**Kick-off: running humanoid robot**

University and company locomotion labs want an adult-sized two-legged, two-armed robot that runs. They write their own gait software, test it in the lab, and enter robot road races with it. We plan 20 a year.

**What it must do**
- Run on paved road at 10 km/h. Take 2.5 times body weight on one foot as the stance load.
- Run for 45 minutes on a charge at a mean draw of 1,200 W. Supply is 48 V nominal and never above 60 V, so that lab staff may work on it.
- Weigh no more than 55 kg with its battery.
- Stand no taller than 2.0 m and no wider than 600 mm with its arms down, to pass lab doors.
- Race empty-handed, but hold 1 kg in each hand for lab work.
- Give way at the joints on landing, not fight the ground.
- Work in dry air up to 40 °C, with road dust.

**What it must take**
- The buyers' lidar: 92 mm across, 69 high, 0.66 kg, three M4 threads on a 44 mm circle. It needs a clear view over the front 180 degrees, from at least 1.3 m above the road while running.
- Their satellite antenna: 130 mm across, 0.27 kg, three M4 threads on a 60 mm circle, open to the sky.
- The hooks of a lab gantry, which holds the robot whenever its power is off.

**Handling**
- One person changes the battery at the roadside without tools.
- It can be stopped by a hand on its body and by radio from a runner beside it. The computers go on recording after a stop.

**Who makes it**
We are a robot builder with a general machine shop, sheet-metal work, welding, plastic printing and electronics assembly. Outside suppliers do castings, mouldings, composites, gears, heat treatment and coatings.

**Design reasoning**

**1. What a running step asks of the leg**

At 55 kg, 2.5 body weights are 2.5 × 55 × 9.81 = 1,350 N on one foot. I take thigh and shin as 405 and 460 mm. In mid-stance the thigh leans 22° and the knee is bent 64°, so the shin leans 42°. The force acts 88 mm ahead of the ankle.

- Ankle: 1,350 × 0.088 = 119 N m.
- Knee: 1,350 × (0.460 sin 42° − 0.088) = 297 N m.
- Hip pitch: the force passes 68 mm behind the axis, so 92 N m.

At 170 steps a minute a quarter stride lasts 0.18 s. The knee opens 72° in that time, about 410°/s on average. I allow twice that.

**2. Twenty axes, and none that running does not use**

Each leg has hip roll, yaw and pitch, knee, and ankle pitch and roll. Six are what it takes to set a foot down at any place and angle. Each arm has shoulder pitch and roll, arm yaw and elbow, to balance the legs. Waist, neck, wrist and finger drives would add mass and do nothing for the run, so hands and torso are rigid.

**3. Low gears, so the leg gives way**

A strain-wave gear of 100:1 is compact. Against 25:1 it makes the rotor feel (100/25)² = 16 times heavier to the landing leg. I use frameless motors with two-stage planetary sets of 20:1 to 35:1. Torque is motor × ratio × 0.9:

| Drive | Rated / peak, N m | Speed, °/s |
|---|---|---|
| Hip roll, hip pitch | 90 / 288 | 1,200 |
| Knee | 112 / 360 | 1,152 |
| Hip yaw, shoulder pitch | 32 / 105 | 864 |
| Ankle, each of two | 33 / 107 | 891 |
| Shoulder roll, arm yaw, elbow | 12 / 39 | 864 |

Every drive has the same build. A turned housing has a wall across its middle, with the motor behind and the gears ahead. The output runs in a crossed roller bearing behind a lip seal, which keeps dust out of it. The driver board sits at the back and reads rotor and output by two magnets. The whole leg hangs on the hip yaw drive, so its bearing is 50 × 80 mm against 45 × 70 at the shoulder.

**4. Heavy drives high in the leg**

The knee drive's bought parts alone weigh 2.0 kg. At the knee they would add 2.0 × 0.405² = 0.33 kg m² about the hip. At 145 mm below the hip they add 0.04. So the drive sits in the thigh and turns the shin through a 42 mm crank and a 260 mm link, one to one.

The crank is set so that its lever is full near mid-range and 15 mm at the straight knee. There the drive's peak puts 360 / 0.015 = 24 kN in the link. The link is 42CrMo4. Its eye has 81 mm² beside the bearing, so it sees about 296 MPa. Quenched and tempered, the steel yields at about 750 in this thickness, which leaves room for the notch at the bore. Its middle is thickened to 14.5 × 14 mm against buckling.

**5. Two ankle drives that share the work**

A single pitch drive of this size would need 119 N m and has 107. Two drives lie across the shin, 88 and 167 mm below the knee, and move the heel through rods. Together they pitch the foot; against each other they roll it. Each gives 59 N m in stance. With 58 mm cranks, a drive's peak at 50° of pitch puts 107 / (0.058 cos 50°) = 2.9 kN in its rod. The rod ends bear 12 kN.

The foot turns on a steel cross in the shin's fork. A 7075 tee runs from the heel to the ball of the foot, so the printed foot around it is mainly squeezed.

**6. Bones milled, skins printed**

At 20 robots a year, casting dies or composite moulds for each handed piece would serve 20 parts. Solid stock needs none.

- Leg bones, pelvis and the brackets at the arms' joints: milled 7075. Inside corners are rounded for the cutter, and plates are pocketed.
- Torso: 6 mm front and back frames in 6061, tied by side plates, shelf, top plate and shoulder mounts.
- Drive housings, shafts, shields and flanges: turned, then drilled.
- Ankle cross, link, roll pin and ball studs: 42CrMo4. Knee pin: hardened 16MnCr5.
- Covers, upper arms, forearms, hands and feet: powder-printed PA12, with walls mostly 2 to 3 mm.
- Flat covers, grille and lidar plate: laser-cut 5052.

Bought: motors, gear sets, bearings, seals, computers, battery, rod ends, buffers and shoe soles.

**7. Sensors on a mast**

The lidar stands on a short neck on the torso. Three 8 mm posts carry the antenna above it. The two side posts stand 20° behind the lidar's sides, and the third is straight behind, so about 210° in front stays clear.

**8. Power, stopping and leads**

Thirteen groups of four cells in series give 46.8 V and 20 Ah. The pack slides in from the front between two rails and is held by two hand-pulled plungers. The stop button and the radio's contact are in series with the motor contactor's coil. The computers are fed ahead of the contactor and stay on. Braking current returns to the pack; above 56.5 V it goes into a resistor on the back frame.

Each limb's drives are chained by leads that carry both power and CAN. Rubber grommets line most of the holes, and each kind of plug on the power board has its own key.

**9. Order of assembly**

1. Build and test each drive on the bench.
2. Bolt the roll drives to the pelvis's rear plate. Add yaw carriers, yaw drives, front plate and deck.
3. Add hip brackets and pitch drives.
4. Fit the knee drive and its crank in each thigh frame. Build each shin with its drives, foot and rods. Hang it in the thigh frame with the link, close the thigh cover, press in the knee bearings, and bolt the leg to the hip.
5. Stand the side plates, back frame, shelf, shoulder mounts, top plate with mast, and front frame. Add covers and battery.
6. Add the arms from the shoulder outward.

For service, the cap of a knee or ankle drive comes off with three screws to show its board, once the ties that hold the leads to a knee drive's cap are cut.

**10. Check against the brief**

- **Mass, 55 kg: missed.** Torso, pelvis and mast are 21.0 kg and each side's limbs 21.1, so about 63 kg. The leg drives account for much of it. Losing 8 kg would take new, lighter leg drives, so we must ask the buyers whether they accept 63 kg.
- **Stance load: met in torque at hip pitch and ankle, not shown at the knee.** At 63 kg the hip needs 105 N m of 288 and each ankle drive 68 of 107. The knee needs 340 of 360, a margin that hangs on the 0.9 taken for its gears; under 0.85 it needs a higher ratio. In each stance the knee passes three times its rated torque and the ankle drives twice theirs, so their heating is to be tested. So are the knee's gear flanks, estimated at 1,560 MPa at the peak. Case-hardened teeth endure about 1,500, so their life must be worked out, and the gears widened if it falls short. The fatigue strength of thigh, shin and ankle cross is also still to be worked out.
- **10 km/h: to be tested.** The knee's 1,152°/s covers the 820 allowed.
- **45 minutes: not shown, and to be tested on the road.** 46.8 × 20 / 1,200 = 0.78 h, or 47 minutes, with little left for an ageing pack or for what the extra 8 kg may draw. That is the full nominal charge, and at 26 A cells give less. Their discharge curve must show 900 Wh, or the pack must grow.
- **Below 60 V: missed.** The brake resistor cuts in at 56.5 V, but the suppressors clamp short spikes only at 94 V. At 60 V the resistor takes 60 / 1.5 = 40 A. The highest braking current with the pack cut off is still to be worked out, and capacitors and resistor must then be sized to hold the bus under 60 V at it.
- **Height and width: met,** at 1,802 mm and about 535 mm. The knee drives are 494 mm over all, but the arms must hang about 5° outward for the hands to clear the thighs.
- **Lidar: met.** Its window is about 1,500 mm up in mid-stance, with 210° clear. The antenna is the topmost piece.
- **1 kg a hand: met in torque with the elbow bent.** With the forearm level, the load puts 9.81 × 0.31 = 3 N m on the elbow, rated for 12. The hands do not grip, so the load must be hung or strapped on. Straight out sideways, load and arm need about 13 N m at the shoulder against 12 rated, so only for short times.
- **Giving way on landing: to be tested.** There are no brakes, so the robot must hang before power is cut.
- **Gantry: met at rest.** Two eyes are rated 75 kg each, with 12 mm openings for the hooks. They stand behind the middle, so the robot hangs leaning forward. Most of the weight passes through two M3 screws between top plate and back frame, about 280 N each against some 2,400 in shear. Catching a fall is to be worked out for them, and tested.
- **Battery change without tools: met only while the robot hangs or sits,** since it goes limp without power. So each robot is to come with a bought folding tripod, not in the model yet, which goes to the roadside with the spare pack. It has a hand winch and two straps with 8 mm snap hooks, carries 150 kg and is 2.2 m high under its head, against the robot's 1.8. The robot walks under it, and one person hooks the straps to its eyes and winches them tight before the pack comes out. The driver boards' low limits must be set before that person comes near, and whether the robot can stand there under them is to be tested.
- **Both stops: missed.** Each cuts the drives' power and leaves the computers on, but a robot that is not hung up falls. That can crush whoever stops it, so either stop must first make the motion computer lower it to the ground, and a timer must then open the contactor whatever the computer does. Still to be worked out are the signal from the stops to the computer, a way down from a full run that the buyers' gait software cannot block, and the timer's delay, which is to be found on the gantry. The model below has neither this nor what the mass and the 60 V limit need. These three, and the trial of the driver boards' low limits, hold up its release.
- **40 °C and dust: to be tested.** I estimate 120 °C at the ankle boards' switches in 45 °C air. Dust can reach the power board through the torso's openings and the driver boards round their plugs, so all need a protective coating, which the model lacks.

Other trade-offs:
- Hips and arms have no hard stops; software limits them. A fault in the buyers' gait software could trap a hand there, well short of where a stop would act, so the driver boards themselves limit each joint's range. They also have low limits on speed and torque, which hold from each start until the operator lifts them, and which the operator sets again before anyone handles the live robot. The gait software cannot change them. How low they must be to spare a hand, and whether the robot can still stand that way, is to be tested.
- Our own software, between the buyers' gait software and the driver boards, also keeps crossed legs apart and holds the left arm out past the radio when it swings far back. It allows the ankle its full roll only within 40° of pitch. The model gives the joints' ranges, but neither this software nor the driver boards'; both must also be ready before release.
- In stance the ankle is 8° from the end of its range.

design.py (build123d, millimetres) builds the pieces and their assembly, and ends with product, the parts list, where each made piece names the folder of its shop programs. Part 1 of 5:

FILE: design.py
"""It faces -y; its left is +x."""

import math
from collections import defaultdict
from dataclasses import dataclass, replace
from functools import cache
from itertools import accumulate

from build123d import *


CUT, KEEP = Mode.SUBTRACT, Mode.INTERSECT
RIGHT, LEFT = -1, 1
SIDES = {"Right": RIGHT, "Left": LEFT}

# ---------------------------------------------------------------- axes
HIP_X, ROLL_DROP, PITCH_DROP, LEG_X = 66, 68, 132, 130
THIGH, SHIN = 405, 460
SHOULDER, SHOULDER_RISE = (191, -8, 390), 15
UPPER_ARM, FOREARM = 278, 222
RANGES = {"hip roll": (-25, 25), "hip yaw": (-35, 35), "hip pitch": (-45, 110), "knee": (0, 135), "ankle pitch": (-50, 50), "ankle roll": (-20, 20),
          "shoulder pitch": (-150, 150), "shoulder roll": (-10, 130), "arm yaw": (-90, 90), "elbow": (0, 130)}
GAIT = [(-3, -4, 47, 56, 2, 0, -49, 28, 0, 61), (-1, 0, 22, 64, -42, 4, -8, 22, -12, 75),  # one side's angles at touchdown and in stance,
        (3, 3, -27, 66, 18, 0, 41, 16, 3, 90), (3, 6, 40, 128, 8, -5, 0, 22, 12, 80)]  # trailing and in swing
PHASE = {RIGHT: 0, LEFT: 2}
STRIDE = {s: dict(zip(RANGES, GAIT[phase])) for s, phase in PHASE.items()}
TORSO_LEVEL, RADIO_ROLL = 1015.6, 30

# ---------------------------------------------------------------- fits and screws
LEAD_IN, PILOT_PLAY, GLUE_PLAY, TIGHT, RING_TIGHT = 0.4, 0.04, 0.04, 0.04, 0.01
JOURNAL_TIGHT, SEAT_TIGHT, PIN_TIGHT, SHIELD_TIGHT = 0.008, 0.025, 0.03, 0.08
PRINT_PLAY, PRINT_WALL = 0.3, 2.5
PITCH = {2: 0.4, 2.5: 0.45, 3: 0.5, 4: 0.7, 5: 0.8, 6: 1, 8: 1.25}
CLEAR = {2: 2.4, 2.5: 2.9, 3: 3.4, 4: 4.5, 5: 5.5, 6: 6.6}
HEAD = {2: 3.8, 2.5: 4.5, 3: 5.5, 4: 7, 5: 8.5, 6: 10}
COUNTERBORE = {2: 4.4, 2.5: 5, 3: 6.2, 4: 7.8, 5: 9.5, 6: 11}
KEY = {2: 1.5, 2.5: 2, 3: 2.5, 4: 3, 5: 4, 6: 5}
BEARINGS = {"688": (8, 16, 5, 10.6), "6803": (17, 26, 5, 19.9), "3003": (17, 35, 14, 22.8), "NA4903": (17, 30, 14, 22)}  # bore, outside, width, inner ring
DOWEL, DOWEL_HOLE = (4, 12), 4.03  # locates the plates of pelvis and torso: tight in one, and sliding in the other's reamed hole
LEG_LEAD, HIP_LEAD, THIN_LEAD = 12, 9, 7.5  # jackets round a CAN pair and two silicone cores of 6, 2.5 and 1.5 mm2, which are 5, 3.4 and 2.8 thick

# ---------------------------------------------------------------- drives: z = 0 is the mounting face, the output looks to +z
BULKHEAD, SHIELD, SHIELD_HUB, SHIELD_RECESS, BOARD, CAP_DEPTH, CAP_WALL, FIRST_CARRIER = 6, 6, 4, 3, 1.6, 11, 2, 1.5
SPIGOT_HEIGHT, PIN_REACH, CAP_SINK, BEARING_FLOAT, SUN_RELIEF = 3, 6, 3.2, 0.2, (0.5, 6)
SENSOR_GAP, POLE_RING, MAGNET_CUP = 2, (22, 1.6), 5  # from board to magnets; the rotor's ring magnet; length of the output magnet's cup
CAP_SCREWS, KEY_SLOT, THERMISTOR_LEAD = (60, 180, 300), (3, 1), (4, 1)  # the lead's hole and wire
UPRIGHT_PLUG, PLUG_BOOT, TIE_EAR = (11, 6, 13), (1, 3), (6, 12)  # radius, thickness and height; wall and length of the boot on a thin plug; width and length
GAP_PAD = (30, 14, 40)  # half width, and from where to where it lies under the switches
GEAR_PIN_PLAY = 0.1  # the bore centres the reducer's ring, and the adhesive fills the room round its pins
SIDE_SCREW_Z, SIDE_SCREWS = -28, (0, 90, 180, 270)
HOLLOW_RIB, ROTOR_WALL, ROTOR_WEB, GEAR_WALL = 4, 2.5, 4, 2.5  # what is left where housings and rotor shafts are lightened


@dataclass(frozen=True)
class Drive:
    name: str  # of its rotor shaft, end shield and the rest of its rear end
    case: str  # of its housing and the rest of its output end
    gears: str  # of its reducer
    winding: str  # of its motor
    drum: float
    flange: tuple  # diameter, length
    nose: tuple  # pilot diameter, height
    skirt: float  # of the cap
    edge: float  # of the cap
    ring: tuple  # thread, pitch, length of the bearing ring
    seal: tuple
    roller: tuple  # crossed roller bearing
    gear: tuple  # outside, inside, length of the reducer's ring
    gear_pins: tuple  # diameter, circle
    stator: tuple  # outside, bore, length, stack
    rotor_bore: float
    relief: tuple  # diameter, count and circle of the housing's lightening holes
    bearing: str
    shank: float  # of the sun gear
    rod: float
    mount: tuple  # thread, count, circle, length of the screws
    out: tuple  # thread, count, circle
    pins: tuple  # diameter, angles of the carrier's drive pins
    spigot: float
    centre: tuple  # thread and length of the centre screw
    board: tuple  # diameter, screw circle, thread
    lead: tuple  # of the phase leads: hole, wire, and row and pitch of their holes
    strands: tuple  # where the wires of one phase lie in its hole
    plug: tuple  # radius at which it begins, width, height, amperes
    pole: tuple  # pad and hole of the plug's power pins
    stages: tuple  # ratio, planets and face width of the first and the output stage
    motor: tuple  # rated and peak N m, rpm
    grams: tuple  # stator, rotor, reducer ring, carrier, sun, roller bearing
    hollows: tuple = ()  # circle, width, depth and number of the arcs that are milled into the back of the bulkhead
    shares: object = None  # another drive whose board, cap, plugs and encoder magnets it takes

    rear = property(lambda d: d.shares or d)
    face = property(lambda d: d.nose[1] + 1)
    roller_top = property(lambda d: d.nose[1] - d.ring[2])
    roller_foot = property(lambda d: d.roller_top - d.roller[2])
    wall_top = property(lambda d: d.roller_foot - 1 - d.gear[2])
    wall_foot = property(lambda d: d.wall_top - BULKHEAD)
    stator_top = property(lambda d: d.wall_foot - 1)
    rotor_top = property(lambda d: d.stator_top - 2)
    shield_top = property(lambda d: d.stator_top - d.stator[2] - 1)
    shield_d = property(lambda d: d.stator[0] + 1)
    board_top = property(lambda d: d.shield_top - SHIELD)
    magnet_foot = property(lambda d: d.board_top + SENSOR_GAP)
    back = property(lambda d: d.board_top - CAP_DEPTH)
    plug_z = property(lambda d: d.board_top - BOARD - d.plug[2] / 2)
    plug_out = property(lambda d: d.plug[2] + 3)  # how far an elbow plug stands out of the drum
    elbows = property(lambda d: [s * (d.plug[1] / 2 + PRINT_PLAY) for s in (-1, 1) if d.skirt])  # the lead in and the lead on, side by side
    phases = property(lambda d: [(k * d.lead[3], d.lead[2]) for k in (-1, 0, 1)])
    thermistor = property(lambda d: (-d.lead[2], 0))
    boss = property(lambda d: round(1.45 * d.out[0], 1))
    ratio = property(lambda d: round(d.stages[0][0] * d.stages[1][0]))
    suns = property(lambda d: [d.gear[1] / (ratio - 1) for ratio, _, _ in d.stages])


LARGE = Drive(*["Large"] * 4, 126, (128, 14), (100, 10), 17, 6, (92, 0.75, 6), (66, 78, 5), (60, 90, 13), (84, 70, 23), (4, 77), (115, 92, 28, 20), 80, (), "6803", 12, 3,
              (5, 8, 114, 14), (6, 6, 46), (8, (60, 180, 300)), 24, (6, 16), (112, 104, 3), (12, 2.8, 30, 20), (-3, 3), (38, 18, 13, 60), (5.5, 3.2), ((5, 3, 7), (4, 3, 9.5)), (5, 16, 4000), (760, 190, 290, 392, 25, 300),
              ((99.4, 12.4, 27, 8), (52, 12.4, 3.5, 4)))
MEDIUM = Drive(*["Medium"] * 4, 94, (96, 13), (77, 7), 5, 4, (72, 0.75, 5), (50, 60, 4), (45, 70, 10), (64, 53, 19), (3, 58.5), (85, 60, 22, 13), 52, (7, 26, 74.6), "6803", 12, 3,
               (4, 6, 87, 10), (5, 4, 34), (6, (0, 180)), 18, (5, 12), (82, 74, 3), (6, 2, 26, 8.5), (0,), (26, 14, 8, 30), (4, 2.2), ((5, 3, 6), (5, 3, 7.5)), (1.43, 4.66, 3600), (300, 70, 145, 175, 16, 150))
SMALL = Drive(*["Small"] * 4, 56, (64, 11), (50, 5), 0, 2, (47, 0.5, 5), (34, 40, 3), (30, 46, 8), (44, 38, 16), (2.5, 41), (50, 32, 20, 14), 24, (), "688", 5, 2,
              (3, 6, 58, 8), (4, 4, 22), (4, (0, 180)), 10, (3, 10), (49, 42, 2), (4, 1.6, 14.5, 5.2), (0,), (14.5, 12, 8, 20), (2.8, 1.5), ((5, 3, 5), (5, 3, 5.5)), (0.54, 1.75, 3600), (105, 30, 45, 68, 5, 48))
# The whole leg hangs on the hip yaw drive, which has a larger output bearing; the knee has a lower gear, a five-planet output stage and a faster winding
YAW = replace(MEDIUM, case="Yaw", gears="Yaw", flange=(104, 13.5), nose=(86, 10), ring=(82, 0.75, 5), seal=(56, 68, 4), roller=(50, 80, 13), gear=(67, 56, 19), gear_pins=(3, 61.5), relief=(5, 32, 76),
              mount=(4, 12, 96, 14), out=(5, 6, 38), grams=(300, 70, 152, 195, 17, 270))
KNEE = replace(LARGE, gears="Knee", winding="Knee", stages=((6.25, 3, 6.5), (4, 5, 10)), motor=(5, 16, 4800), grams=(760, 190, 290, 446, 21, 300))
ANKLE = replace(SMALL, name="Ankle", case="Ankle", gears="Ankle", winding="Ankle", shares=SMALL, drum=65, flange=(74, 11), nose=(60, 5), ring=(57, 0.5, 5), seal=(44, 50, 3), roller=(40, 56, 8),
                gear=(54, 48, 26), gear_pins=(2.5, 51), stator=(60, 38, 26, 20), rotor_bore=30, mount=(3, 10, 68, 8), out=(4, 6, 30), pins=(5, (60, 180, 300)), spigot=12,
                lead=(4, 2, *SMALL.lead[2:]), stages=((7, 3, 6), (5, 4, 14)), motor=(1.05, 3.4, 5200), grams=(200, 55, 100, 165, 6, 62))

# ---------------------------------------------------------------- pelvis: from the middle of the torso's underside
HALF_WIDTH, FRONT_Y, BACK_Y, TORSO_HEIGHT, FRAME = 111, -80, 98, 430, 6
INNER_FRONT, INNER_BACK = FRONT_Y + FRAME, BACK_Y - FRAME
DECK_HALF, DECK_FOOT, DECK_TOP, DECK_FLOOR, RAIL_FOOT, RAIL = 103, -2, 12, 2, -16, 6
ROLL_FACE_Y, REAR_LOBE = 86, 65
REAR_PLATE_Y = ROLL_FACE_Y - LARGE.nose[1]
NOSE_PLATE_Y, NOSE_LOBE, NOSE_ARCH, NOSE_POCKET = (-78, -62), 40, -64, 14
DECK_SCREWS = [(x, ROLL_FACE_Y - 5) for x in (-96, -30, 30, 96)] + [(x, -67) for x in (-90, -30, 30, 90)]
DECK_DOWELS = [(s * HIP_X, ROLL_FACE_Y - 5) for s in SIDES.values()] + [(s * 99, -67) for s in SIDES.values()]
HIP_CABLES = (24, -19, 12)  # half width, level and half height of their slot
YAW_FACE_Z = -39
CARRIER_RING, CARRIER_COLLAR, CARRIER_REAR, CARRIER_FRONT, CARRIER_HALF, CARRIER_EYE = 58, -27, 12, (-60, -53), 32, 16
BRACKET_PLATE, BRACKET_HALF, BRACKET_RING, PITCH_FACE_X = 12, 34, 68, 145
BRACKET_CHEEK, BRACKET_FILLET, BRACKET_POCKETS = (-10, -52), 10.5, (38, 76, 4, 27, 7)  # x where the cheeks begin, z where they meet the ring; between them; x to x, y to y, depth
BRACKET_DROP = PITCH_DROP + YAW_FACE_Z - YAW.face
COVER, COVER_SCREWS, COVER_SPIGOT = (50, 4), 43, 1  # round bearing cover: diameter and height, screw circle
AXLE, AXLE_SHOULDER, AXLE_BORE = 17, 21, 8
AXLE_SEAT, AXLE_BEARING = BEARINGS["3003"][1] - SEAT_TIGHT, BEARINGS["3003"][2]

# ---------------------------------------------------------------- thigh and shin: X forward, Y up, Z outward, from the upper axis
THIGH_R, KNEE_R, KNEE_DRIVE, KNEE_FACE_Z = 70, 33, 145, 25
THIGH_HOLLOW, THIGH_BOW = (-128, -315, -120), (-130, -295, 200)  # the arcs of its back and its front
BOX_HALF, BOX_WALL, CHEEK, FORK_HALF, TRUSS_Z, HIP_WEB = 32, 3, 5, 17, 66, 8
HIP_FACE_Z = PITCH_FACE_X + LARGE.face - LEG_X
TRUSS_SLOPE, TRUSS_CROWN = (205, 275), 50
FRONT_WALL_END, FRONT_ARCH, BACK_WALL_END = 366, 347, 322
THIGH_SCREWS = [(64.5, -KNEE_DRIVE), (64.5, -255), (60.5, -335), (0, -80.5), (-64.5, -KNEE_DRIVE), (-36, -218), (-2.5, -310)]
THIGH_DOWEL, SCREW_BOSS, THIGH_CABLE = (64.5, -200), 5.5, (50, -KNEE_DRIVE / 2)
THIGH_PIN, THIGH_SLOT = (5, 12), (5.6, 5.03)  # the dowel that clocks the cover, and its slot there, which points at the stop pin
SIDE_WINDOWS = [[(16, -220), (60, -203), (60, -247)], [(12, -232), (52, -258), (18, -280)], [(58, -264), (58, -306), (26, -288)], [(-22, -218), (5, -220), (4, -268)]]
COVER_WINDOWS = [[(44, -203), (50, -250), (12, -262), (-2, -220)], [(46, -274), (44, -316), (16, -308), (16, -278)]]
LATTICE, LATTICE_Z, LATTICE_BASE = (75, 105, 135, 165, 195), (34, 63), 50
HIP_SLOTS, HIP_WASHER = (49, 12, 32), (70, 3)  # radius, width, angle; diameter, thickness
SPOKES, SPOKE_RING, SPOKE_HUB, SPOKE_RECESS = 8, 46, 18, 1
CRANK, CRANK_ANGLE, LINK_PIN, LINK_HALF, LINK_EYE, LINK_SHANK, LINK_PLAY = 42, 21, 12, 4.5, 15.5, 10, 0.2
LINK_BEARING = (22, 7, 10, 18)  # spherical plain bearing GE 12 to ISO 12240-1: outside, widths of outer and inner ring, ball
CRANK_FACE_Z, CRANK_DISC, CRANK_EYE, CRANK_CHEEK, CRANK_BEARING_Z = KNEE_FACE_Z - LARGE.face, 31, 14, -13, -14.5
CRANK_CLOCK, CRANK_DOWEL, CRANK_POST = 30, (-36, 8, 20), 8  # turn of the output's screws; place, diameter and length; radius
CHEEK_SLOT = (8.6, 8.02)  # for the crank's dowel; it points at the crank pin
CRANK_STUB = (BEARINGS["NA4903"][0] + RING_TIGHT, 0.8)  # ground diameter and lead-in
LINK, SLOT_HALF = THIGH - KNEE_DRIVE, LINK_BEARING[2] / 2 + LINK_PLAY
LINK_WIDTHS = [(0, 16), (60, 16), (95, 14.5), (190, 14.5), (216, LINK_SHANK), (LINK, LINK_SHANK)]  # from the crank pin; it is slim where it passes the knee pin
LINK_BELLY, CRANK_SEAT = (72, 84, 175, 187, 14), BEARINGS["NA4903"][1] - SEAT_TIGHT  # where the link thickens and thins, clear of crank and shin, and its thickness
STOP_AT, STOP_PIN, STOP_D = (-3, 56.7), 12, 18  # from the knee; the shin meets it at each end of its range, 5 degrees before the link meets anything
STOP_HOLE = 12.02  # the cover slides onto the stop pin, which locates it
SHIN_HALF, SHIN_BOSS, SHIN_KNEE, SHIN_WAIST, SHIN_FACE_Z, HORN = 15, 43, 27, (-42, -39, -14), 33, 16
SHIN_TURRET, SHIN_CALF, SHIN_FRONT = 40, (-81, -252, -60), [(-357, -180, 400), (-51, -14, 90)]  # radius of the drives' seats; the arcs of its back and its front
SHIN_WALL, SHIN_CABLE, JUMPER_BEND = 2.5, (30, -127.5), 26
SHIN_POCKETS = [(-305, -216, 6.2, 27), (-260, -216, 8.2, 33), (-396, -309, 6.2, 19), (-352, -309, 6.2, 23)]  # from its back: y to y, corner radius, and x of the floor
CLIP, THIGH_CLIP, SHIN_CLIP = (THIN_LEAD, 9, 8, 1.5), (31, -320), (20, -60)  # bore, reach, width, tab; their screws
ANKLE_DRIVES = {"upper": (88, 1), "lower": (167, -1)}  # below the knee; output outward or inward
ANKLE_EAR, ANKLE_GAP, ANKLE_HALF, ANKLE_ARCH = 17, 22.3, 31, 28
ANKLE_STOP, ANKLE_STOP_PIN, ANKLE_BUFFER = 36.6, (10, 55), (18, 24)  # above the ankle; the foot's ears meet it a degree past each end of its pitch
ANKLE_CRANK, ANKLE_CRANK_T, ANKLE_CRANK_R, HEEL_HALF = 58, 8, 22, 26
ROD_THREAD, BALL, BALL_HALF, ROD_EYE, ROD_END = 8, 16, 6, (22, 6), 42  # wide-angle male rod end M8, with the ball and length of ISO 12240-4 series K
ROD_D, ROD_START, ROD_NUT = 12, 29, (13, 4)
STUD_SHANK, STUD_COLLAR, STUD_NECK, STUD_TIGHT = 10, (18, 1), (10.4, 4), 0.02  # diameter and length of the collar, and of the neck with it
STUD_SCREW, STUD_NUT, STUD_WASHER = (5, 30), (8, 4), (15, 1.2)  # it clamps ball, stud and eye together
STUD_EYE, STUD_REACH = 10, STUD_NECK[1] + BALL_HALF
CRANK_BALL_Z = SHIN_FACE_Z + ANKLE.face + ANKLE_CRANK_T + STUD_REACH
HEEL_BALL_Z = HEEL_HALF + STUD_REACH
ROD_LENGTH = {name: math.hypot(SHIN - drop, CRANK_BALL_Z - HEEL_BALL_Z) for name, (drop, _) in ANKLE_DRIVES.items()}
BUSH, CROSS_ARM, ANKLE_PIN_THREAD = (10, 12, 18, 1, 9), 18, 9  # bore, outside, flange, its thickness, length
CROSS_SOCKET, CROSS_HOLE = 6, 12  # the screws' shoulders stand in sockets, so that their threads take no side load
CROSS_HALF = ANKLE_GAP - BUSH[3] - 0.1

# ---------------------------------------------------------------- foot: from the ankle
FOOT_BASE, FOOT_SPAN, FOOT_WELL, FOOT_EAR, HEEL_POST = (-35, -30), (-70, 100), (-48, 66), (14, 13), (HEEL_HALF - ANKLE_CRANK_T, STUD_EYE)
KEEL, KEEL_TOP, KEEL_TOE, KEEL_HEEL = 7, -17, (-115, -26, -20), (72, -26)  # half width; y, underside and top under the ball of the foot; where it falls away, and to what
FOOT_SCREWS = [(x, y) for x in (-18, 18) for y in (-41, 38)]
FOOTBED = [(140, -41), (-70, -41, 220), (-190, -14)]
SOLE_ROWS = [(125, -12, 12, -58, -42), (120, -25, 25, -67, -33), (105, -37, 37, -72, -29), (75, -42, 42, -72, -30), (20, -38, 40, -72, -34), (-30, -45, 48, -72, -35),
             (-80, -56, 56, -69, -34), (-120, -54, 48, -59, -27), (-150, -42, 32, -45, -19), (-168, -27, 14, -33, -15), (-175, -14, 2, -26, -17)]  # y, x to x, z to z
FOOT_ROWS = [(114, -12, 12, -50, -32), (100, -27, 27, -56, -26), (70, -33, 33, -56, -24), (20, -31, 33, -56, -22), (-25, -37, 39, -56, -12), (-60, -44, 44, -56, -8),
             (-100, -47, 44, -52, -14), (-135, -41, 33, -44, -14), (-160, -26, 16, -34, -13), (-170, -13, 2, -28, -15)]
INSTEP_ROWS = [(-40, -13, 13, -24, -2), (-62, -12, 12, -24, -2), (-100, -11, 8, -26, -9), (-135, -10, 4, -24, -11), (-158, -8, -1, -20, -14)]  # the ridge over the keel
TOE_CAP = (-118, 50)  # where the rubber begins on the tread, and its slant

# ---------------------------------------------------------------- torso
TAPER_Z, TOP_HALF, TOP_PLATE = 325, 97, 8
BAY_HALF, BAY_FOOT, BAY_TOP, BAY_NOTCH = 98, 5, 113, 62
SHELF_Z, SHELF_FLOOR = (114, 124), 3
SIDE_SCREW_X, SIDE_SCREW_LEVELS, SIDE_DECK_SCREWS, DECK_SCREW_Z = 107, (35, 82), (-50, 10, 65), 6
SHELF_SCREWS, TOP_SCREWS, BACK_DECK_SCREWS = (-95, 0, 95), (-60, 60), (-60, 0, 60)
SIDE_COVER_SCREWS, SIDE_COVER_TOP_SCREW, CORNER_SCREW = (-50, 10, 70), 76, (-66, TORSO_HEIGHT - TOP_PLATE / 2)
TOP_PLATE_HALF = TOP_HALF - PRINT_WALL - 0.5
PACK, PACK_RAIL, LATCH = (94, -78, 70, 108), (54, 70), (-62, 62)  # half width, front, back, top
PACK_TONGUE, BLADE = (-38, 57, 67, 4), (10, 2, 10, 12)  # front, foot, top, depth; x, thickness, height, length
PACK_LEAD, PACK_PLAY, PACK_PAD = (12, 7, 5), 0.2, (21, 8, 3, 0.4)  # length of the ramps, and how far sides and top draw in; to the socket; x, diameter, length, squeeze
PACK_FACE, PACK_SCREWS = 2, [(x, z) for x in (-84, 84) for z in (20, 101)] + [(0, 101)]
STRAP, DISPLAY = (172, 22, 58, 22), (-34, 98, 56, 16)  # length, width, level, stand-off; x, z, width, height
STOP_BUTTON, STOP_BOX, STOP_SCREWS, STOP_WAY = (5, 90), (44, 26), 36, (-98, -10)
STOP_BARREL, STOP_KEY, STOP_BEHIND = 16, (1.7, 17.9), 19.5  # 16 mm panel hole with its keyway, to IEC 60947-5-1; depth behind the panel
CHEST_Y = -102
CHEST_BASE = [(106, 116), (108, TAPER_Z), (94, 428)]
CHEST_FACE = [(58, 146), (76, 250), (60, 388)]
CHEST_SCREWS = [(x, z) for x in (-76, 76) for z in (128, 396)]
CHEST_HOLE = (3.6, 6.5)  # M3 clearance to ISO 273 coarse, and its counterbore
CHEST_WINDOWS = [[(70, 360), (84, 362), (88, 338), (70, 340)], [(68, 328), (94, 326), (88, 302), (66, 310)], [(72, 272), (99, 290), (99, 262), (82, 250)],
                 [(84, 240), (99, 252), (99, 200), (80, 204)], [(78, 194), (98, 190), (88, 152), (72, 160)]]
GRILLE, GRILLE_PITCH, GRILLE_HOLE, GRILLE_BOSS, GRILLE_SHEET = [(40, 290), (58, 364), (48, 382)], 10, 7.5, (338, 22), 1
BELLY_HOLES = (172, 8, 3)  # level, pitch, diameter
MOUNT_FACE, MOUNT_CUP, MOUNT_FLANGE, MOUNT_SCREW = 68, 51, (-43, -33), 40  # the shoulder drive's face from the shoulder's centre
FAN, FAN_Z, FAN_SCREWS = (80, 25), 340, 71.5
COMPUTERS = {"Motion computer": (112, 36, 232), "Navigation computer": (110, 58, 240)}  # side, depth, level
COMPUTER_SCREWS = 90
POWER_BOARD, POWER_BOARD_Y, POWER_SCREWS = (150, 84), 18, (140, 74)
BRAKE, BRAKE_SCREWS = (-80, 282, 38, 25, 12), 30  # x, z, length, width, height
SHELF_UNITS = {"Contactor": (-68, 40, 36, 42), "Inertial unit": (0, 24, 30, 14), "Converter": (66, 44, 36, 22)}  # x, length, width, height
SHELF_UNIT_Y, UNIT_EAR = -46, 5
LEG_CABLES, SHELF_CABLES, ARM_CABLE, SOCKET = (41, 38, 28, 48), (49, 76.5, 82, 21), (21, 299), (56, 22, 70)  # slots: middle, length, width
STOP_SLEEVE, GROMMET_WALL = 8, 1
POWER_PLUG, POWER_POLE, SIGNAL_PLUG = (16, 8, 22), (4.5, 3.6), (8, 5, 12)
POWER_PLUGS = {"battery": (-8, -16), "contactor": (-38, -16), "brake": (0, 12), **{f"{side.lower()} {limb}": (s * x, 12) for side, s in SIDES.items() for limb, x in (("hip", 22), ("leg", 42), ("arm", 62))}}
SIGNAL_PLUGS = {"stop": (-66, -10), "coil": (-60, -28), "bus": (20, -32), "converter": (57, -30), "radio": (66, -10)}
PLUG_KEYS = {"Battery": -5, "Contactor": -3, "Brake": -1, "Hip": 1, "Leg": 3, "Arm": 5, "Stop": -2, "Coil": -1, "Bus": 0, "Converter": 1, "Radio": 2}  # place of the keyway: no lead fits the socket of another kind
BACK_COVER, BACK_COVER_SCREWS = 1, [(x, z) for x in (-86, 86) for z in (140, 270, 412)]
EYES, RADIO, RADIO_ARM, RADIO_SHEET, MAST_CABLES = (40, 76), (160, 140, 40, 26), [(68, 68), (84, 80)], 6, (22, 66, 82)
GROMMETS = {"Shelf": (*SHELF_CABLES[2:], SHELF_Z[1] - SHELF_Z[0]), "Stop": (STOP_SLEEVE, STOP_SLEEVE, SHELF_Z[1] - SHELF_Z[0]), "Leg": (*LEG_CABLES[2:], FRAME), "Arm": (16, 16, PRINT_WALL),
            "Mast": (2 * MAST_CABLES[0], MAST_CABLES[2] - MAST_CABLES[1], TOP_PLATE), "Pelvis": (2 * HIP_CABLES[0], 2 * HIP_CABLES[2], LARGE.nose[1]),
            "Thigh": (23, 23, BOX_HALF - HIP_FACE_Z), "Shin": (15, 15, 2 * SHIN_HALF)}  # length and width of the hole, which passes the lead's plug, and its depth

# ---------------------------------------------------------------- mast: from the torso's top
MAST_Y, NECK, NECK_FOOT, NECK_SCREWS, NECK_PILOT = -4, (72, 68), (96, 22), 82, 69
COLLAR, COLLAR_SCREWS, NECK_WALL = (80, 12), 8, 4
NECK_HOLE = 32  # through neck and plate, under the lidar
LIDAR_PLATE, LIDAR, LIDAR_WINDOW, LIDAR_SCREWS = (120, 5), (92, 69), (4, 32), 44
POSTS, POST = [(-50, 18), (50, 18), (0, 53)], (8, 109)
ANTENNA_PLATE, ANTENNA, ANTENNA_SCREWS = (124, 12), (130, 41), 60

# ---------------------------------------------------------------- arm: x outward, y back, z up, from the shoulder's centre
SHOULDER_OUT = MOUNT_FACE - MEDIUM.face
SHOULDER_BASE, SHOULDER_RING, SHOULDER_WEB, ROLL_MOUNT_Y = (8, 25), 34, 18, -30
SHOULDER_STEP = (-35, -21)  # x up to which the web is cut back for the pitch drive's pins and screws, and y of its back there
SHOULDER_COLLAR, NYLON_SINK = (SMALL.flange[0] + 0.6, SMALL.flange[1]), 2  # its bore and its depth; depth of the elbow's button heads
HUB_HALF, HUB_PLATE, HUB_FOOT, HUB_BEND, HUB_SINK, HUB_BORE, HUB_LEAD = 21.5, 7, -41, 6.2, 2.5, 33, 1  # the forearm's hub: its foot lies under the elbow's barrel
SLEEVES, SLEEVE_PLAY = {"Narrow sleeve": (4.5, 3), "Wide sleeve": (7, 3)}, 0.2  # set in epoxy, they take the drives' M3 screws through the nylon: diameter, length
PLUG_WINDOW, ELBOW_DUCT = (22, 16), (-35.5, 7, 39, 78)  # for the arm yaw drive's plug; x, half width, and where the elbow's lead leans in and is inside
BARREL_R, BARREL_BACK, CUP_R, SHELL_BLEND = 38, 43, 45, 5
YOKE_R, YOKE_CHEEK, YOKE_PLATE, YOKE_DISC, YOKE_BLEND = 37, 9, (-50, -43), 32, 9
ARM_DRIVE_Z = YOKE_PLATE[0] - SMALL.face
ARM_TOP = ARM_DRIVE_Z - SMALL.flange[1]
ARM_ROWS = [(ARM_TOP, 31.5), (-100, 31.5), (-130, 30.5), (-180, 28), (-220, 26.5), (-245, 26), (-UPPER_ARM + 8, 26)]  # z, radius
ELBOW_R, ELBOW_HALF, ELBOW_FACE_X, ELBOW_SEAM = 36, 47, 33, -38
HUB_X = (ELBOW_FACE_X + SMALL.face, ELBOW_FACE_X + SMALL.face + HUB_PLATE)
CUP_FACE, CUP_FLAT, CUP_SCREW, CUP_SEAM, JOINT_DISC = ELBOW_HALF + 1, 28.5, (0, -27), -56, (40, 1.5)
CUP_ROWS = [(0, -36, CUP_FACE, ELBOW_R, 30, 3), (-12, -36, CUP_FACE, 35, 30, 4), (-24, -36, CUP_FACE, 33, 30, 6), (-36, -35, CUP_FACE, 31, 29, 9), (-47, -33.5, 44, 29, 28, 13),
            (CUP_SEAM, -31, 36.5, 28, 27.5, 27.5)]  # z, x to x, half depth, radius of the inner and the outer corners
FOREARM_ROWS = [(CUP_SEAM, -30.5, 36, 27.5), (-75, -29, 30, 28), (-120, -28, 28, 28), (-165, -27, 27, 27), (-200, -26.4, 26.4, 26.4), (-FOREARM, -26, 26, 26)]  # z, x to x, half depth
WRIST, WRIST_SCREW, WRIST_SEAT, SHELL_APRON = (42, 22), 11, 25, (-39, -25)  # the forearm has the same socket at each end
SHELL_INLET, SHELL_HOLE, SHELL_OUTLET = (-50, -41), 16, (11, 16)  # the leads' ways: x and angle under the back; diameter; round the upright plug
SHELL_LAND = [(-29, -19.6), (-44, -27), (-44, -15), (-29, -15)]  # blunts the lower shell's rim behind the yoke
PALM_ROWS = [(-6, -20, 20, -22, 22), (-20, -18, 20, -23, 22), (-38, -18, 21, -31, 29), (-58, -11, 23, -36, 34), (-76, -1, 23, -37, 35), (-86, 4, 20, -34, 32)]  # z, x to x, y to y
FINGERS = [(-26, 8, 1), (-8.5, 8.2, 1.06), (9, 7.8, 1), (25.5, 7, 0.85)]  # y, radius, length
HAND_WALL, FINGER_CURL, THUMB = 3, [(12, 0), (3, -41), (-28, -62)], [(-4, -13, -30), (-25, -27, -64), (-30, -27, -104)]


# ================================================================ sketches and features
def polar(radius, angle):
    return radius * math.cos(math.radians(angle)), radius * math.sin(math.radians(angle))


def both(half):
    """A whole outline from its right half."""
    return [*half, *[(-p[0], *p[1:]) for p in reversed(half)]]


def joined(bends):
    """A face bounded by arcs (start, middle, end) and the straights between them."""
    edges = []
    for (a, m, b), (c, _, _) in zip(bends, bends[1:] + bends[:1]):
        if (a - b).length > 1e-6:
            edges.append(Edge.make_three_point_arc(a, m, b))
        if (b - c).length > 1e-6:
            edges.append(Edge.make_line(b, c))
    face = Face(Wire(edges))
    return face if face.normal_at().Z > 0 else -face


def outline(corners, radius=0):
    """A polygon with round corners; a third number is a corner's own radius."""
    points, bends = [Vector(p[0], p[1]) for p in corners], []
    for i, p in enumerate(points):
        r = corners[i][2] if len(corners[i]) > 2 else radius
        u, v = (points[i - 1] - p).normalized(), (points[(i + 1) % len(points)] - p).normalized()
        half = math.radians(u.get_angle(v)) / 2
        bends.append((p + u * (r / math.tan(half)), p + (u + v).normalized() * (r / math.sin(half) - r), p + v * (r / math.tan(half))) if r else (p, p, p))
    return joined(bends)


def belt(circles, inset=0):
    """The outline that runs anticlockwise round circles (x, y, radius); a negative radius is a hollow."""
    circles = [(x, y, r - inset if r else 0) for x, y, r in circles]
    normals = [math.degrees(math.atan2(v - y, u - x) - math.acos((r - q) / math.hypot(u - x, v - y))) for (x, y, r), (u, v, q) in zip(circles, circles[1:] + circles[:1])]
    bends = []
    for i, (x, y, r) in enumerate(circles):
        turn = (normals[i] - normals[i - 1]) % 360 - 360 * (r < 0)
        bends.append(tuple(Vector(x, y) + Vector(*polar(r, normals[i - 1] + turn * k / 2)) for k in range(3)))
    return joined(bends)


def box(x0, x1, y0, y1, radius=0):
    return outline([(x0, y0), (x1, y0), (x1, y1), (x0, y1)], radius)


def window(x, y, length, width, radius=8):
    return box(x - length / 2, x + length / 2, y - width / 2, y + width / 2, radius)


def arc_span(circle, width, count):
    """The angle between the end centres of one of so many slots round a circle."""
    return 360 / count - math.degrees(2 * (width + HOLLOW_RIB) / circle)


def arc_slots(circle, width, count):
    half = arc_span(circle, width, count) / 2
    with BuildSketch() as slots:
        with PolarLocations(0, count):
            SlotArc(Edge.make_circle(circle / 2, start_angle=-half, end_angle=half), width)
    return slots.sketch


def disc(radius, x=0, y=0):
    return Face(Wire.make_circle(radius, Plane((x, y, 0))))


def corners(sketch, inside):
    """The sharp inside or outside corners of a sketch."""
    found = []
    for face in sketch.faces():
        for vertex in face.vertices():
            p = Vector(vertex)
            ways = [e.tangent_at(t) * (1 - 2 * t) for e in face.edges() for t in (0, 1) if (e.position_at(t) - p).length < 1e-5]
            if len(ways) == 2 and ways[0].get_angle(ways[1]) < 178 and face.is_inside(p + (ways[0] + ways[1]).normalized() * 0.2) != inside:
                found.append(vertex)
    return found


def across(axis, at):
    """The plane square to an axis, at that coordinate: sketches read (y, z), (x, z) or (x, y)."""
    return {"x": Plane.YZ.offset(at), "y": Plane.XZ.offset(-at), "z": Plane.XY.offset(at)}[axis]


def pad(faces, axis, start, end, mode=Mode.ADD):
    """Extrudes sketched faces along an axis from start to end."""
    faces = faces if isinstance(faces, list) else faces.faces()
    extrude([across(axis, start) * f for f in faces], amount=end - start, dir=Vector(*(float(axis == a) for a in "xyz")), mode=mode)


def spot(at, way, x=None):
    """A place whose z looks that way."""
    return Plane(origin=at, z_dir=way, x_dir=x).location if x else Plane(origin=at, z_dir=way).location


def spots(points, axis, at, way):
    """Places on the plane across an axis that look along it (1) or against it (-1)."""
    return [spot(across(axis, at).from_local_coords(p), tuple(way * (axis == a) for a in "xyz")) for p in points]


def ring(circle, angles, z=0, flip=False):
    """Places round a circle; a count stands for even angles that straddle the x axis."""
    angles = [(k + 0.5) * 360 / angles for k in range(angles)] if isinstance(angles, int) else angles
    return [Pos(*polar(circle / 2, a), z) * Rot(X=180 * flip) for a in angles]


def turned(profile):
    """The solid of a half section (radius, z); a third number chamfers that corner."""
    points = []
    for i, p in enumerate(profile):
        here = Vector(p[0], 0, p[1])
        others = [Vector(q[0], 0, q[1]) for q in (profile[i - 1], profile[(i + 1) % len(profile)])]
        points += [here + (q - here).normalized() * p[2] for q in others] if len(p) > 2 else [here]
    points = [p for p, q in zip(points, points[1:] + points[:1]) if (p - q).length > 1e-6]
    return Solid.revolve(Face(Wire.make_polygon(points)), 360, Axis.Z)


def tube(bore, outside, low, high):
    return turned([(bore / 2, low), (outside / 2, low), (outside / 2, high), (bore / 2, high)])


def peg(d, length, lead):
    return turned([(0, 0), (d / 2, 0, lead), (d / 2, length, lead), (0, length)])


def sink(places, steps, point=False, lead=0):
    """Holes of steps (diameter, depth) under each place, with a drill's point or a lead-in."""
    profile, top = [(0, 0), (steps[0][0] / 2 + lead, 0)], lead
    for d, depth in steps:
        profile += [(d / 2, -top), (d / 2, -depth)]
        top = depth
    cutter = turned([*profile, (0, -top - 0.3 * steps[-1][0] * point)])
    add([place * cutter for place in places], mode=CUT)


def holes(places, d, depth, lead=0):
    sink(places, [(d, depth)], lead=lead)


def tapped(places, m, depth):
    """Blind threads, with the tap drill three pitches deeper."""
    sink(places, [(m, depth), (m - PITCH[m] if m != 8 else 6.8, depth + 3 * PITCH[m])], point=True)


def screw_holes(places, m, depth, sunk=0):
    sink(places, [(COUNTERBORE[m], sunk)] * bool(sunk) + [(CLEAR[m], depth)])


def tight(d):
    """The reamed hole that holds a hardened dowel."""
    return round(d - min(PIN_TIGHT, d / 250), 2)


def dowel_seats(places, d=DOWEL[0], depth=DOWEL[1] / 2 + 1):
    """Blind reamed holes that hold dowels."""
    sink(places, [(tight(d), depth), (round(d - 0.2, 1), depth + 1.5)], point=True)


def mount_seat(place, d):
    """Pilot bore and screw holes in the plate that a drive is bolted to; place is the drive's."""
    m, count, circle, _ = d.mount
    holes([place * Rot(X=180)], d.nose[0], d.nose[1], LEAD_IN)
    screw_holes([place * p for p in ring(circle, count, d.nose[1])], m, d.nose[1], m + 0.2)


def output_seat(place, d, thickness, sunk=0):
    """Pilot, dowel and screw holes in the link on a drive's output; place is the output's."""
    m, count, circle = d.out
    holes([place * Pos(Z=d.face) * Rot(X=180)], d.spigot, thickness, LEAD_IN)
    holes([place * p for p in ring(circle, d.pins[1], d.face, True)], d.pins[0], thickness)
    screw_holes([place * p for p in ring(circle, count, d.face + thickness)], m, thickness, sunk)


def cover_seat(place, depth):
    """Seat of a 3003 bearing under a round cover, and the cover's threads."""
    seat = COVER_SPIGOT + AXLE_BEARING
    sink([place], [(AXLE_SEAT, seat)] + [(BEARINGS["3003"][1] - 4, depth)] * (depth > seat), lead=LEAD_IN)
    tapped([place * p for p in ring(COVER_SCREWS, CAP_SCREWS)], 3, 7.5)


def oval(plane, x0, x1, y0, y1, fullness):
    """A smooth section: fullness 2 is an ellipse, 4 nearly a box."""
    wave = lambda v: math.copysign(abs(v) ** (2 / fullness), v)
    angles = [math.radians(15 + 30 * k) for k in range(12)]
    points = [plane.from_local_coords(((x0 + x1 + (x1 - x0) * wave(math.cos(a))) / 2, (y0 + y1 + (y1 - y0) * wave(math.sin(a))) / 2)) for a in angles]
    return Wire([Edge.make_spline(points, periodic=True, parameters=list(range(13)))])


def skin(rows, axis, fullness=2, inset=0):
    """A loft along an axis through rows (place, from, to, from, to)."""
    return Solid.make_loft([oval(across(axis, at), a + inset, b - inset, c + inset, d - inset, fullness) for at, a, b, c, d in rows])


def mirrored(part, plane):
    with BuildPart() as other:
        add(part)
        mirror(about=plane, mode=Mode.REPLACE)
    return other.part


def whole(*solids):
    with BuildPart() as piece:
        add(list(solids))
    return piece.part


# ================================================================ drives
def ring_minor(d):
    return d.ring[0] - 1.08 * d.ring[1]


def side_screws(radius, angles=SIDE_SCREWS):
    """Places of the radial screws that hold a small drive in a sleeve."""
    return [spot((*polar(radius, a), SIDE_SCREW_Z), (*polar(1, a), 0)) for a in angles]


def housing_waist(d):
    # Diameters and ends of the groove round the gears, on drives that stand inside a shin, the pelvis or the torso
    core = d.relief[2] + d.relief[0] if d.relief else d.gear[0]
    return (d is ANKLE or d.relief) and (math.floor(core) + 2 * GEAR_WALL, d.drum + 1, d.wall_foot + GEAR_WALL, -d.flange[1] - GEAR_WALL)


def housing_blank(d):
    _, outside, width, _ = BEARINGS[d.bearing]
    seat, lip = (outside - RING_TIGHT) / 2, outside / 2 - 1
    drum, flange, nose, thread = d.drum / 2, d.flange[0] / 2, (d.nose[0] - PILOT_PLAY) / 2, d.ring[0] / 2
    stator, gear, race, run_out = (d.stator[0] + GLUE_PLAY) / 2, (d.gear[0] + GLUE_PLAY) / 2, (d.roller[1] - RING_TIGHT) / 2, d.roller_top - 1.6 * d.ring[1]
    tail = [(drum, d.board_top + d.skirt), (drum - 2, d.board_top + d.skirt), (drum - 2, d.board_top, LEAD_IN)] if d.skirt else [(drum, d.board_top, 0.3)]
    return turned([(thread, d.nose[1]), (nose, d.nose[1], LEAD_IN), (nose, 0), (flange, 0, LEAD_IN), (flange, -d.flange[1], LEAD_IN), (drum, -d.flange[1]), *tail,
                   (d.shield_d / 2, d.board_top, 0.3), (d.shield_d / 2, d.shield_top), (stator, d.shield_top), (stator, d.stator_top), (stator - 1.5, d.stator_top), (stator - 1.5, d.wall_foot),
                   (seat, d.wall_foot, 0.3), (seat, d.wall_foot + width), (lip, d.wall_foot + width), (lip, d.wall_top), (gear, d.wall_top),
                   (gear, d.roller_foot, 0.3), (race, d.roller_foot), (race, run_out), (ring_minor(d) / 2, run_out), (ring_minor(d) / 2, d.roller_top), (thread, d.roller_top)])


def housing(d):
    m, count, circle, _ = d.mount
    with BuildPart() as part:
        add(housing_blank(d))
        tapped(ring(circle, count), m, 2 * m + 1.5)
        holes(ring(d.gear_pins[1], 4, d.wall_top), d.gear_pins[0], BULKHEAD)
        if d.relief:
            sink(ring(d.relief[2], d.relief[1], d.wall_foot, True), [(d.relief[0], d.roller_foot - d.wall_foot - 3)], point=True)
        for middle, width, depth, arcs in d.hollows:
            pad(arc_slots(middle, width, arcs), "z", d.wall_foot, d.wall_foot + depth, CUT)
        if waist := housing_waist(d):
            add(tube(*waist), mode=CUT)
        if d is SMALL:
            tapped(side_screws(d.drum / 2), 3, 7.5)
    return part.part


def bearing_ring(d):
    thread, top, foot = d.ring[0] / 2, d.nose[1], d.roller_top
    with BuildPart() as part:
        add(turned([(d.seal[1] / 2, top, 0.3), (thread, top), (thread, foot + 0.5), (d.roller[1] / 2 - 0.3, foot + 0.5), (d.roller[1] / 2 - 0.3, foot), (d.seal[1] / 2, foot)]))
        with BuildSketch(Plane.XY.offset(top)):  # slots for the key
            Rectangle(d.drum, KEY_SLOT[0])
            Rectangle(KEY_SLOT[0], d.drum)
        extrude(amount=-KEY_SLOT[1], mode=CUT)
    return part.part


def output_flange(d):
    m, count, circle = d.out
    spigot, hub, top, foot = (d.spigot - PILOT_PLAY) / 2, d.spigot / 2, d.face + SPIGOT_HEIGHT, d.roller_foot + 0.3
    clear, head, seat, race = CLEAR[d.centre[0]] / 2, COUNTERBORE[d.centre[0]] / 2, centre_seat(d), (d.roller[0] + RING_TIGHT) / 2
    with BuildPart() as part:
        add(turned([(head, top), (spigot, top, LEAD_IN), (spigot, d.face), (d.seal[0] / 2, d.face, LEAD_IN), (d.seal[0] / 2, d.roller_top), (race, d.roller_top), (race, foot, LEAD_IN),
                    (hub, foot, 0.3), (hub, 0.3), (clear, 0.3), (clear, seat), (head, seat)]))
        screw_holes(ring(circle, count, d.face), m, d.face - foot)  # the link's screws go on into the carrier, and so clamp the bearing's inner ring
        sink(ring(circle, count, foot, True), [(d.boss + 0.4, 0.3 - foot)], point=True)
        holes(ring(circle, d.pins[1], d.face), d.pins[0], d.face - foot)
    return part.part


def centre_seat(d):
    return d.roller_foot + 1.5 + d.centre[1]


def rotor_hollow(d):
    # Diameters and ends of the groove between hub and rim, on the larger drives
    return d.rear is not SMALL and (round(BEARINGS[d.bearing][3]) + 2, d.rotor_bore - 2 * ROTOR_WALL, d.rotor_top - d.stator[3], d.rotor_top + 1 - ROTOR_WEB)


def rotor_blank(d):
    journal, inner = BEARINGS[d.bearing][0] + JOURNAL_TIGHT, BEARINGS[d.bearing][3]
    drum, rear = (d.rotor_bore - GLUE_PLAY) / 2, d.shield_top + SHIELD_HUB
    top, foot, bore = d.wall_top - 0.5, d.rotor_top - d.stator[3], d.shank / 2
    eased, knurl = bore + SUN_RELIEF[0] / 2, top - SUN_RELIEF[1]  # the sun's knurl grips behind the front bearing, and leaves its journal unswollen
    return turned([(bore, knurl), (eased, knurl), (eased, top), (journal / 2, top, 0.3), (journal / 2, d.wall_foot), (inner / 2, d.wall_foot), (inner / 2, d.rotor_top + 1), (drum + 1, d.rotor_top + 1), (drum + 1, d.rotor_top), (drum, d.rotor_top),
                   (drum, foot, LEAD_IN), (inner / 2, foot), (inner / 2, rear), (journal / 2, rear), (journal / 2, d.magnet_foot, 0.3), (bore, d.magnet_foot)])


def rotor_shaft(d):
    with BuildPart() as part:
        add(rotor_blank(d))
        if hollow := rotor_hollow(d):
            hub, rim = hollow[:2]
            add(tube(*hollow), mode=CUT)
            holes(ring((hub + rim) / 2, 6, d.rotor_top + 1), round((rim - hub) / 2.8), ROTOR_WEB)
        elif d is ANKLE:
            window_d = round((d.rotor_bore - BEARINGS[d.bearing][3]) / 2.6)
            holes(ring(d.rotor_bore - window_d - 4, 6, d.rotor_top + 1), window_d, d.stator[3] + 1)
    return part.part


def end_shield(d):
    """A puller on the cap's three threads draws it out."""
    _, outside, width, _ = BEARINGS[d.bearing]
    seat, lip, top, rim = (outside - RING_TIGHT) / 2, outside / 2 - 1, d.shield_top + SHIELD_HUB, d.board[1] / 2 - d.board[2] - 0.5
    edge, floor, recess = (d.shield_d + SHIELD_TIGHT) / 2, top - width - BEARING_FLOAT, d.board_top + SHIELD_RECESS
    well, well_top = POLE_RING[0] / 2 + 1, d.magnet_foot + POLE_RING[1] + 0.3
    with BuildPart() as part:
        add(turned([(seat, top, 0.3), (seat + 2.5, top), (seat + 2.5, d.shield_top), (edge, d.shield_top, LEAD_IN), (edge, d.board_top), (rim, d.board_top),
                    (rim, recess), (well, recess), *[(well, well_top), (lip, well_top)] * (well > lip), (lip, floor), (seat, floor)]))
        holes(ring(d.board[1], CAP_SCREWS, d.shield_top), d.board[2], SHIELD)
        holes(spots(d.phases, "z", d.shield_top, 1), d.lead[0], SHIELD)
        holes(spots([d.thermistor], "z", d.shield_top, 1), THERMISTOR_LEAD[0], SHIELD)
    return part.part


def gap_pad(d):
    """Leads the switches' heat into the end shield; drawn as it is squeezed."""
    with BuildPart() as part:
        pad([box(-GAP_PAD[0], *GAP_PAD, 5)], "z", d.board_top, d.board_top + SHIELD_RECESS)
        holes(spots(d.phases, "z", d.board_top, -1), d.lead[0], SHIELD_RECESS)
    return part.part


def sockets(d):
    """Where the pins of the lead in and of the lead on stand on the board; the two poles lie a quarter of its width to each side."""
    pins = d.plug[0] + d.pole[0] / 2 + 0.5
    return [(pins, y) for y in d.elbows[::-1]] or [(pins, 0), (UPRIGHT_PLUG[0], 0)]

def driver_board(d):
    with BuildPart() as part:
        with BuildSketch():
            Circle(d.board[0] / 2)
            with Locations(*ring(d.board[1], CAP_SCREWS)):
                Circle(d.board[2] / 2 + 0.1, mode=CUT)
            with Locations(*[(x, y + s * d.plug[1] / 4) for x, y in sockets(d) for s in (-1, 1)]):
                Circle(d.pole[1] / 2, mode=CUT)
        extrude(amount=BOARD)
    return part.part


def drive_cap(d):
    drum, rim, m = d.drum / 2, d.board_top + d.skirt - 0.2, d.board[2]
    inside, (start, width, height, _) = drum - 1.8, d.plug
    half, foot = width / 2 + PRINT_PLAY + max(d.elbows, default=0), d.board_top - BOARD - height - PRINT_PLAY
    with BuildPart() as part:
        add(turned([(0, d.back), (drum, d.back, d.edge), (drum, rim), (0, rim)]))
        if d.elbows:  # a hood guards the plugs, and each lead is tied to one of its ears
            roof, middle, wide = min(d.back, foot - CAP_WALL), plug_end(d) - d.plug_out / 2, half + CAP_WALL
            with BuildSketch() as hood:
                add(box(start - CAP_WALL, drum, -wide, wide, 2))
                Circle(drum - 0.5, mode=KEEP)
            pad(hood.sketch, "z", roof, d.back + d.edge)
            pad([box(start, plug_end(d), -wide, wide, 2)], "z", roof, foot)
            pad([window(middle, 0, TIE_EAR[0], 2 * (half + TIE_EAR[1]), 2)], "z", roof, foot)
        add(turned([(0, rim), (inside, rim), (inside, d.back + CAP_WALL, d.edge - 1), (0, d.back + CAP_WALL)]), mode=CUT)
        pad([disc(COUNTERBORE[m] / 2 + 1.2, *polar(d.board[1] / 2, a)) for a in CAP_SCREWS], "z", d.back + 1, d.back + CAP_SINK + 1.5)
        pad([disc(m + 0.3, *polar(d.board[1] / 2, a)) for a in CAP_SCREWS], "z", d.back + 1, d.board_top - BOARD)
        screw_holes(ring(d.board[1], CAP_SCREWS, d.back, True), m, CAP_DEPTH, CAP_SINK)
        if d.elbows:
            pad([box(start - PRINT_PLAY, d.drum, -half, half)], "z", foot, rim, CUT)
        else:
            pad([box(UPRIGHT_PLUG[0] - THIN_LEAD / 2 - PLUG_BOOT[0] - PRINT_PLAY, d.drum, -half, half)], "z", d.back, rim, CUT)
    return part.part


def drive_plug(d):
    """A through-hole power and CAN socket with its keyed plug."""
    (start, width, height, _), foot = d.plug, d.board_top - BOARD
    with BuildPart() as part:
        half = width / 2
        pad([outline([(-half, foot), (half, foot), (half, foot - height + 2), (half - 2, foot - height), (-half, foot - height)])], "x", start, plug_end(d))
    return part.part


def plug_end(d):
    return d.rear.drum / 2 + (d.plug_out if d.elbows else -3)


def stator(d):
    outside, bore, length, stack = d.stator
    top, foot, core = d.stator_top, d.stator_top - length, d.rotor_top - stack
    return whole(turned([(outside / 2, top), (bore / 2 + 1, top, 0.8), (bore / 2 + 1, d.rotor_top), (bore / 2, d.rotor_top), (bore / 2, core), (bore / 2 + 1, core), (bore / 2 + 1, foot, 0.8),
                         (outside / 2 - 1.5, foot, 0.8), (outside / 2 - 1.5, core), (outside / 2, core)]))


def magnet_rotor(d):
    return whole(tube(d.rotor_bore, d.stator[1] - 1, d.rotor_top - d.stator[3], d.rotor_top))


def reducer_ring(d):
    """It slides in, is turned until its pins drop into the bulkhead, and is bonded."""
    with BuildPart() as part:
        add(tube(d.gear[1], d.gear[0], d.wall_top, d.roller_foot - 1))
        add([p * peg(d.gear_pins[0] - GEAR_PIN_PLAY, 5, LEAD_IN) for p in ring(d.gear_pins[1], 4, d.wall_top - 4)])
    return part.part


def boss_thread(d):
    return 1.5 - d.roller_foot


def reducer_carrier(d):
    # Both carriers with their planets at pitch size
    outside, first = d.gear[1] - 0.5, d.wall_top + 1 + d.stages[0][2]
    plate = first + FIRST_CARRIER + d.stages[1][2]
    with BuildPart() as part:
        add([tube(0, outside, plate, d.roller_foot), tube(0, d.spigot - PILOT_PLAY, d.roller_foot, 0), tube(0, outside, first, first + FIRST_CARRIER), tube(0, d.suns[1], first, plate)])
        for (_, planets, face), sun, top in zip(d.stages, d.suns, (first, plate)):
            add([p * tube(0, (d.gear[1] - sun) / 2 - 0.6, top - face, top) for p in ring((d.gear[1] + sun) / 2, planets)])
        add([p * peg(d.pins[0] - PILOT_PLAY, d.face + PIN_REACH - plate, 0.6) for p in ring(d.out[2], d.pins[1], plate)])
        add([p * tube(0, d.boss, d.roller_foot, 0) for p in ring(d.out[2], d.out[1])])
        holes(ring(d.out[2], d.out[1]), d.out[0], boss_thread(d))
        holes([Pos()], d.centre[0], -d.roller_foot - 0.5)
        sink([Pos(Z=first) * Rot(X=180)], [(d.rod + 0.6, plate - first), (d.rod - RING_TIGHT, d.roller_foot - first)])
    return part.part


def sun_gear(d):
    # Its shank has a straight knurl that cuts into the rotor shaft; teeth and knurl are drawn plain
    top, shoulder, shank = d.wall_top + 0.7 + d.stages[0][2], d.wall_top - 0.5, (d.shank + round(d.shank / 300, 2)) / 2
    end, collar, bore = shoulder - SUN_RELIEF[1] - math.ceil(1.7 * d.shank), BEARINGS[d.bearing][0] / 2 - 0.5, d.rod / 2 + 0.1  # the close bore seals the grease in
    return whole(turned([(bore, top), (d.suns[0] / 2, top), (d.suns[0] / 2, shoulder + 1), (collar, shoulder + 1), (collar, shoulder), (shank, shoulder), (shank, end, 0.4), (bore, end)]))


def race_ring(bore, outside, width, parting, outer, foot=0, rows=1):
    seat, race, depth = (outside if outer else bore) / 2, parting / 2 + 0.03 * (1 if outer else -1), width / rows / 5
    vees = [p for k in range(rows) for z in [foot + width * (1 - (k + 0.5) / rows)] for p in ((race, z + depth), (race + depth, z), (race, z - depth))]
    return whole(turned([(seat, foot + width, 0.3), (race, foot + width), *vees, (race, foot), (seat, foot, 0.3)]))


def roller_ring(d, outer):
    return race_ring(*d.roller, sum(d.roller[:2]) / 2, outer, d.roller_foot)


def lip_seal(d):
    """Its rubber jacket is pressed in; the lip is drawn as it lies on the flange."""
    shaft, outside, width = d.seal[0] / 2, (d.seal[1] + 0.15) / 2, d.seal[2]
    top = d.nose[1] - 0.3
    return whole(turned([(outside, top), (shaft + 0.5, top), (shaft, top - width * 0.7), (shaft + 0.6, top - width * 0.8), (shaft + 1, top - 0.8), (outside - 0.7, top - 0.8), (outside - 0.7, top - width), (outside, top - width)]))


def rod_foot(d):
    return d.magnet_foot + MAGNET_CUP / 2


def encoder_rod(d):
    return whole(tube(0, d.rod, rod_foot(d), d.roller_foot))


def rotor_magnet(d):
    """Its ten poles give 60 mT at the sensor under its rim, and cancel on the axis."""
    return whole(tube(BEARINGS[d.bearing][0] + GLUE_PLAY, POLE_RING[0], d.magnet_foot, d.magnet_foot + POLE_RING[1]))


def output_magnet(d):
    """It gives 60 mT at the sensor on the axis, and 1.5 at the rotor's."""
    with BuildPart() as part:
        add(tube(0, d.rod + 2, d.magnet_foot, d.magnet_foot + MAGNET_CUP))
        holes([Pos(Z=d.magnet_foot + MAGNET_CUP)], d.rod + GLUE_PLAY, MAGNET_CUP / 2)
    return part.part


def make_large_housing():
    return housing(LARGE)


def make_large_bearing_ring():
    return bearing_ring(LARGE)


def make_large_output_flange():
    return output_flange(LARGE)


def make_large_rotor_shaft():
    return rotor_shaft(LARGE)


def make_large_end_shield():
    return end_shield(LARGE)


def make_large_driver_board():
    return driver_board(LARGE)


def make_large_cap():
    return drive_cap(LARGE)


def make_medium_housing():
    return housing(MEDIUM)


def make_medium_bearing_ring():
    return bearing_ring(MEDIUM)


def make_medium_output_flange():
    return output_flange(MEDIUM)


def make_medium_rotor_shaft():
    return rotor_shaft(MEDIUM)


def make_medium_end_shield():
    return end_shield(MEDIUM)


def make_medium_driver_board():
    return driver_board(MEDIUM)


def make_medium_cap():
    return drive_cap(MEDIUM)


def make_yaw_housing():
    return housing(YAW)


def make_yaw_bearing_ring():
    return bearing_ring(YAW)


def make_yaw_output_flange():
    return output_flange(YAW)


def make_small_housing():
    return housing(SMALL)


def make_small_bearing_ring():
    return bearing_ring(SMALL)


def make_small_output_flange():
    return output_flange(SMALL)


def make_small_rotor_shaft():
    return rotor_shaft(SMALL)


def make_small_end_shield():
    return end_shield(SMALL)


def make_small_driver_board():
    return driver_board(SMALL)


def make_small_cap():
    return drive_cap(SMALL)


def make_ankle_housing():
    return housing(ANKLE)


def make_ankle_bearing_ring():
    return bearing_ring(ANKLE)


def make_ankle_output_flange():
    return output_flange(ANKLE)


def make_ankle_rotor_shaft():
    return rotor_shaft(ANKLE)


def make_ankle_end_shield():
    return end_shield(ANKLE)


# ================================================================ pelvis and hips
def roll_drive_place(side):
    return spot((side * HIP_X, ROLL_FACE_Y, -ROLL_DROP), (0, -1, 0), (0, 0, 1))
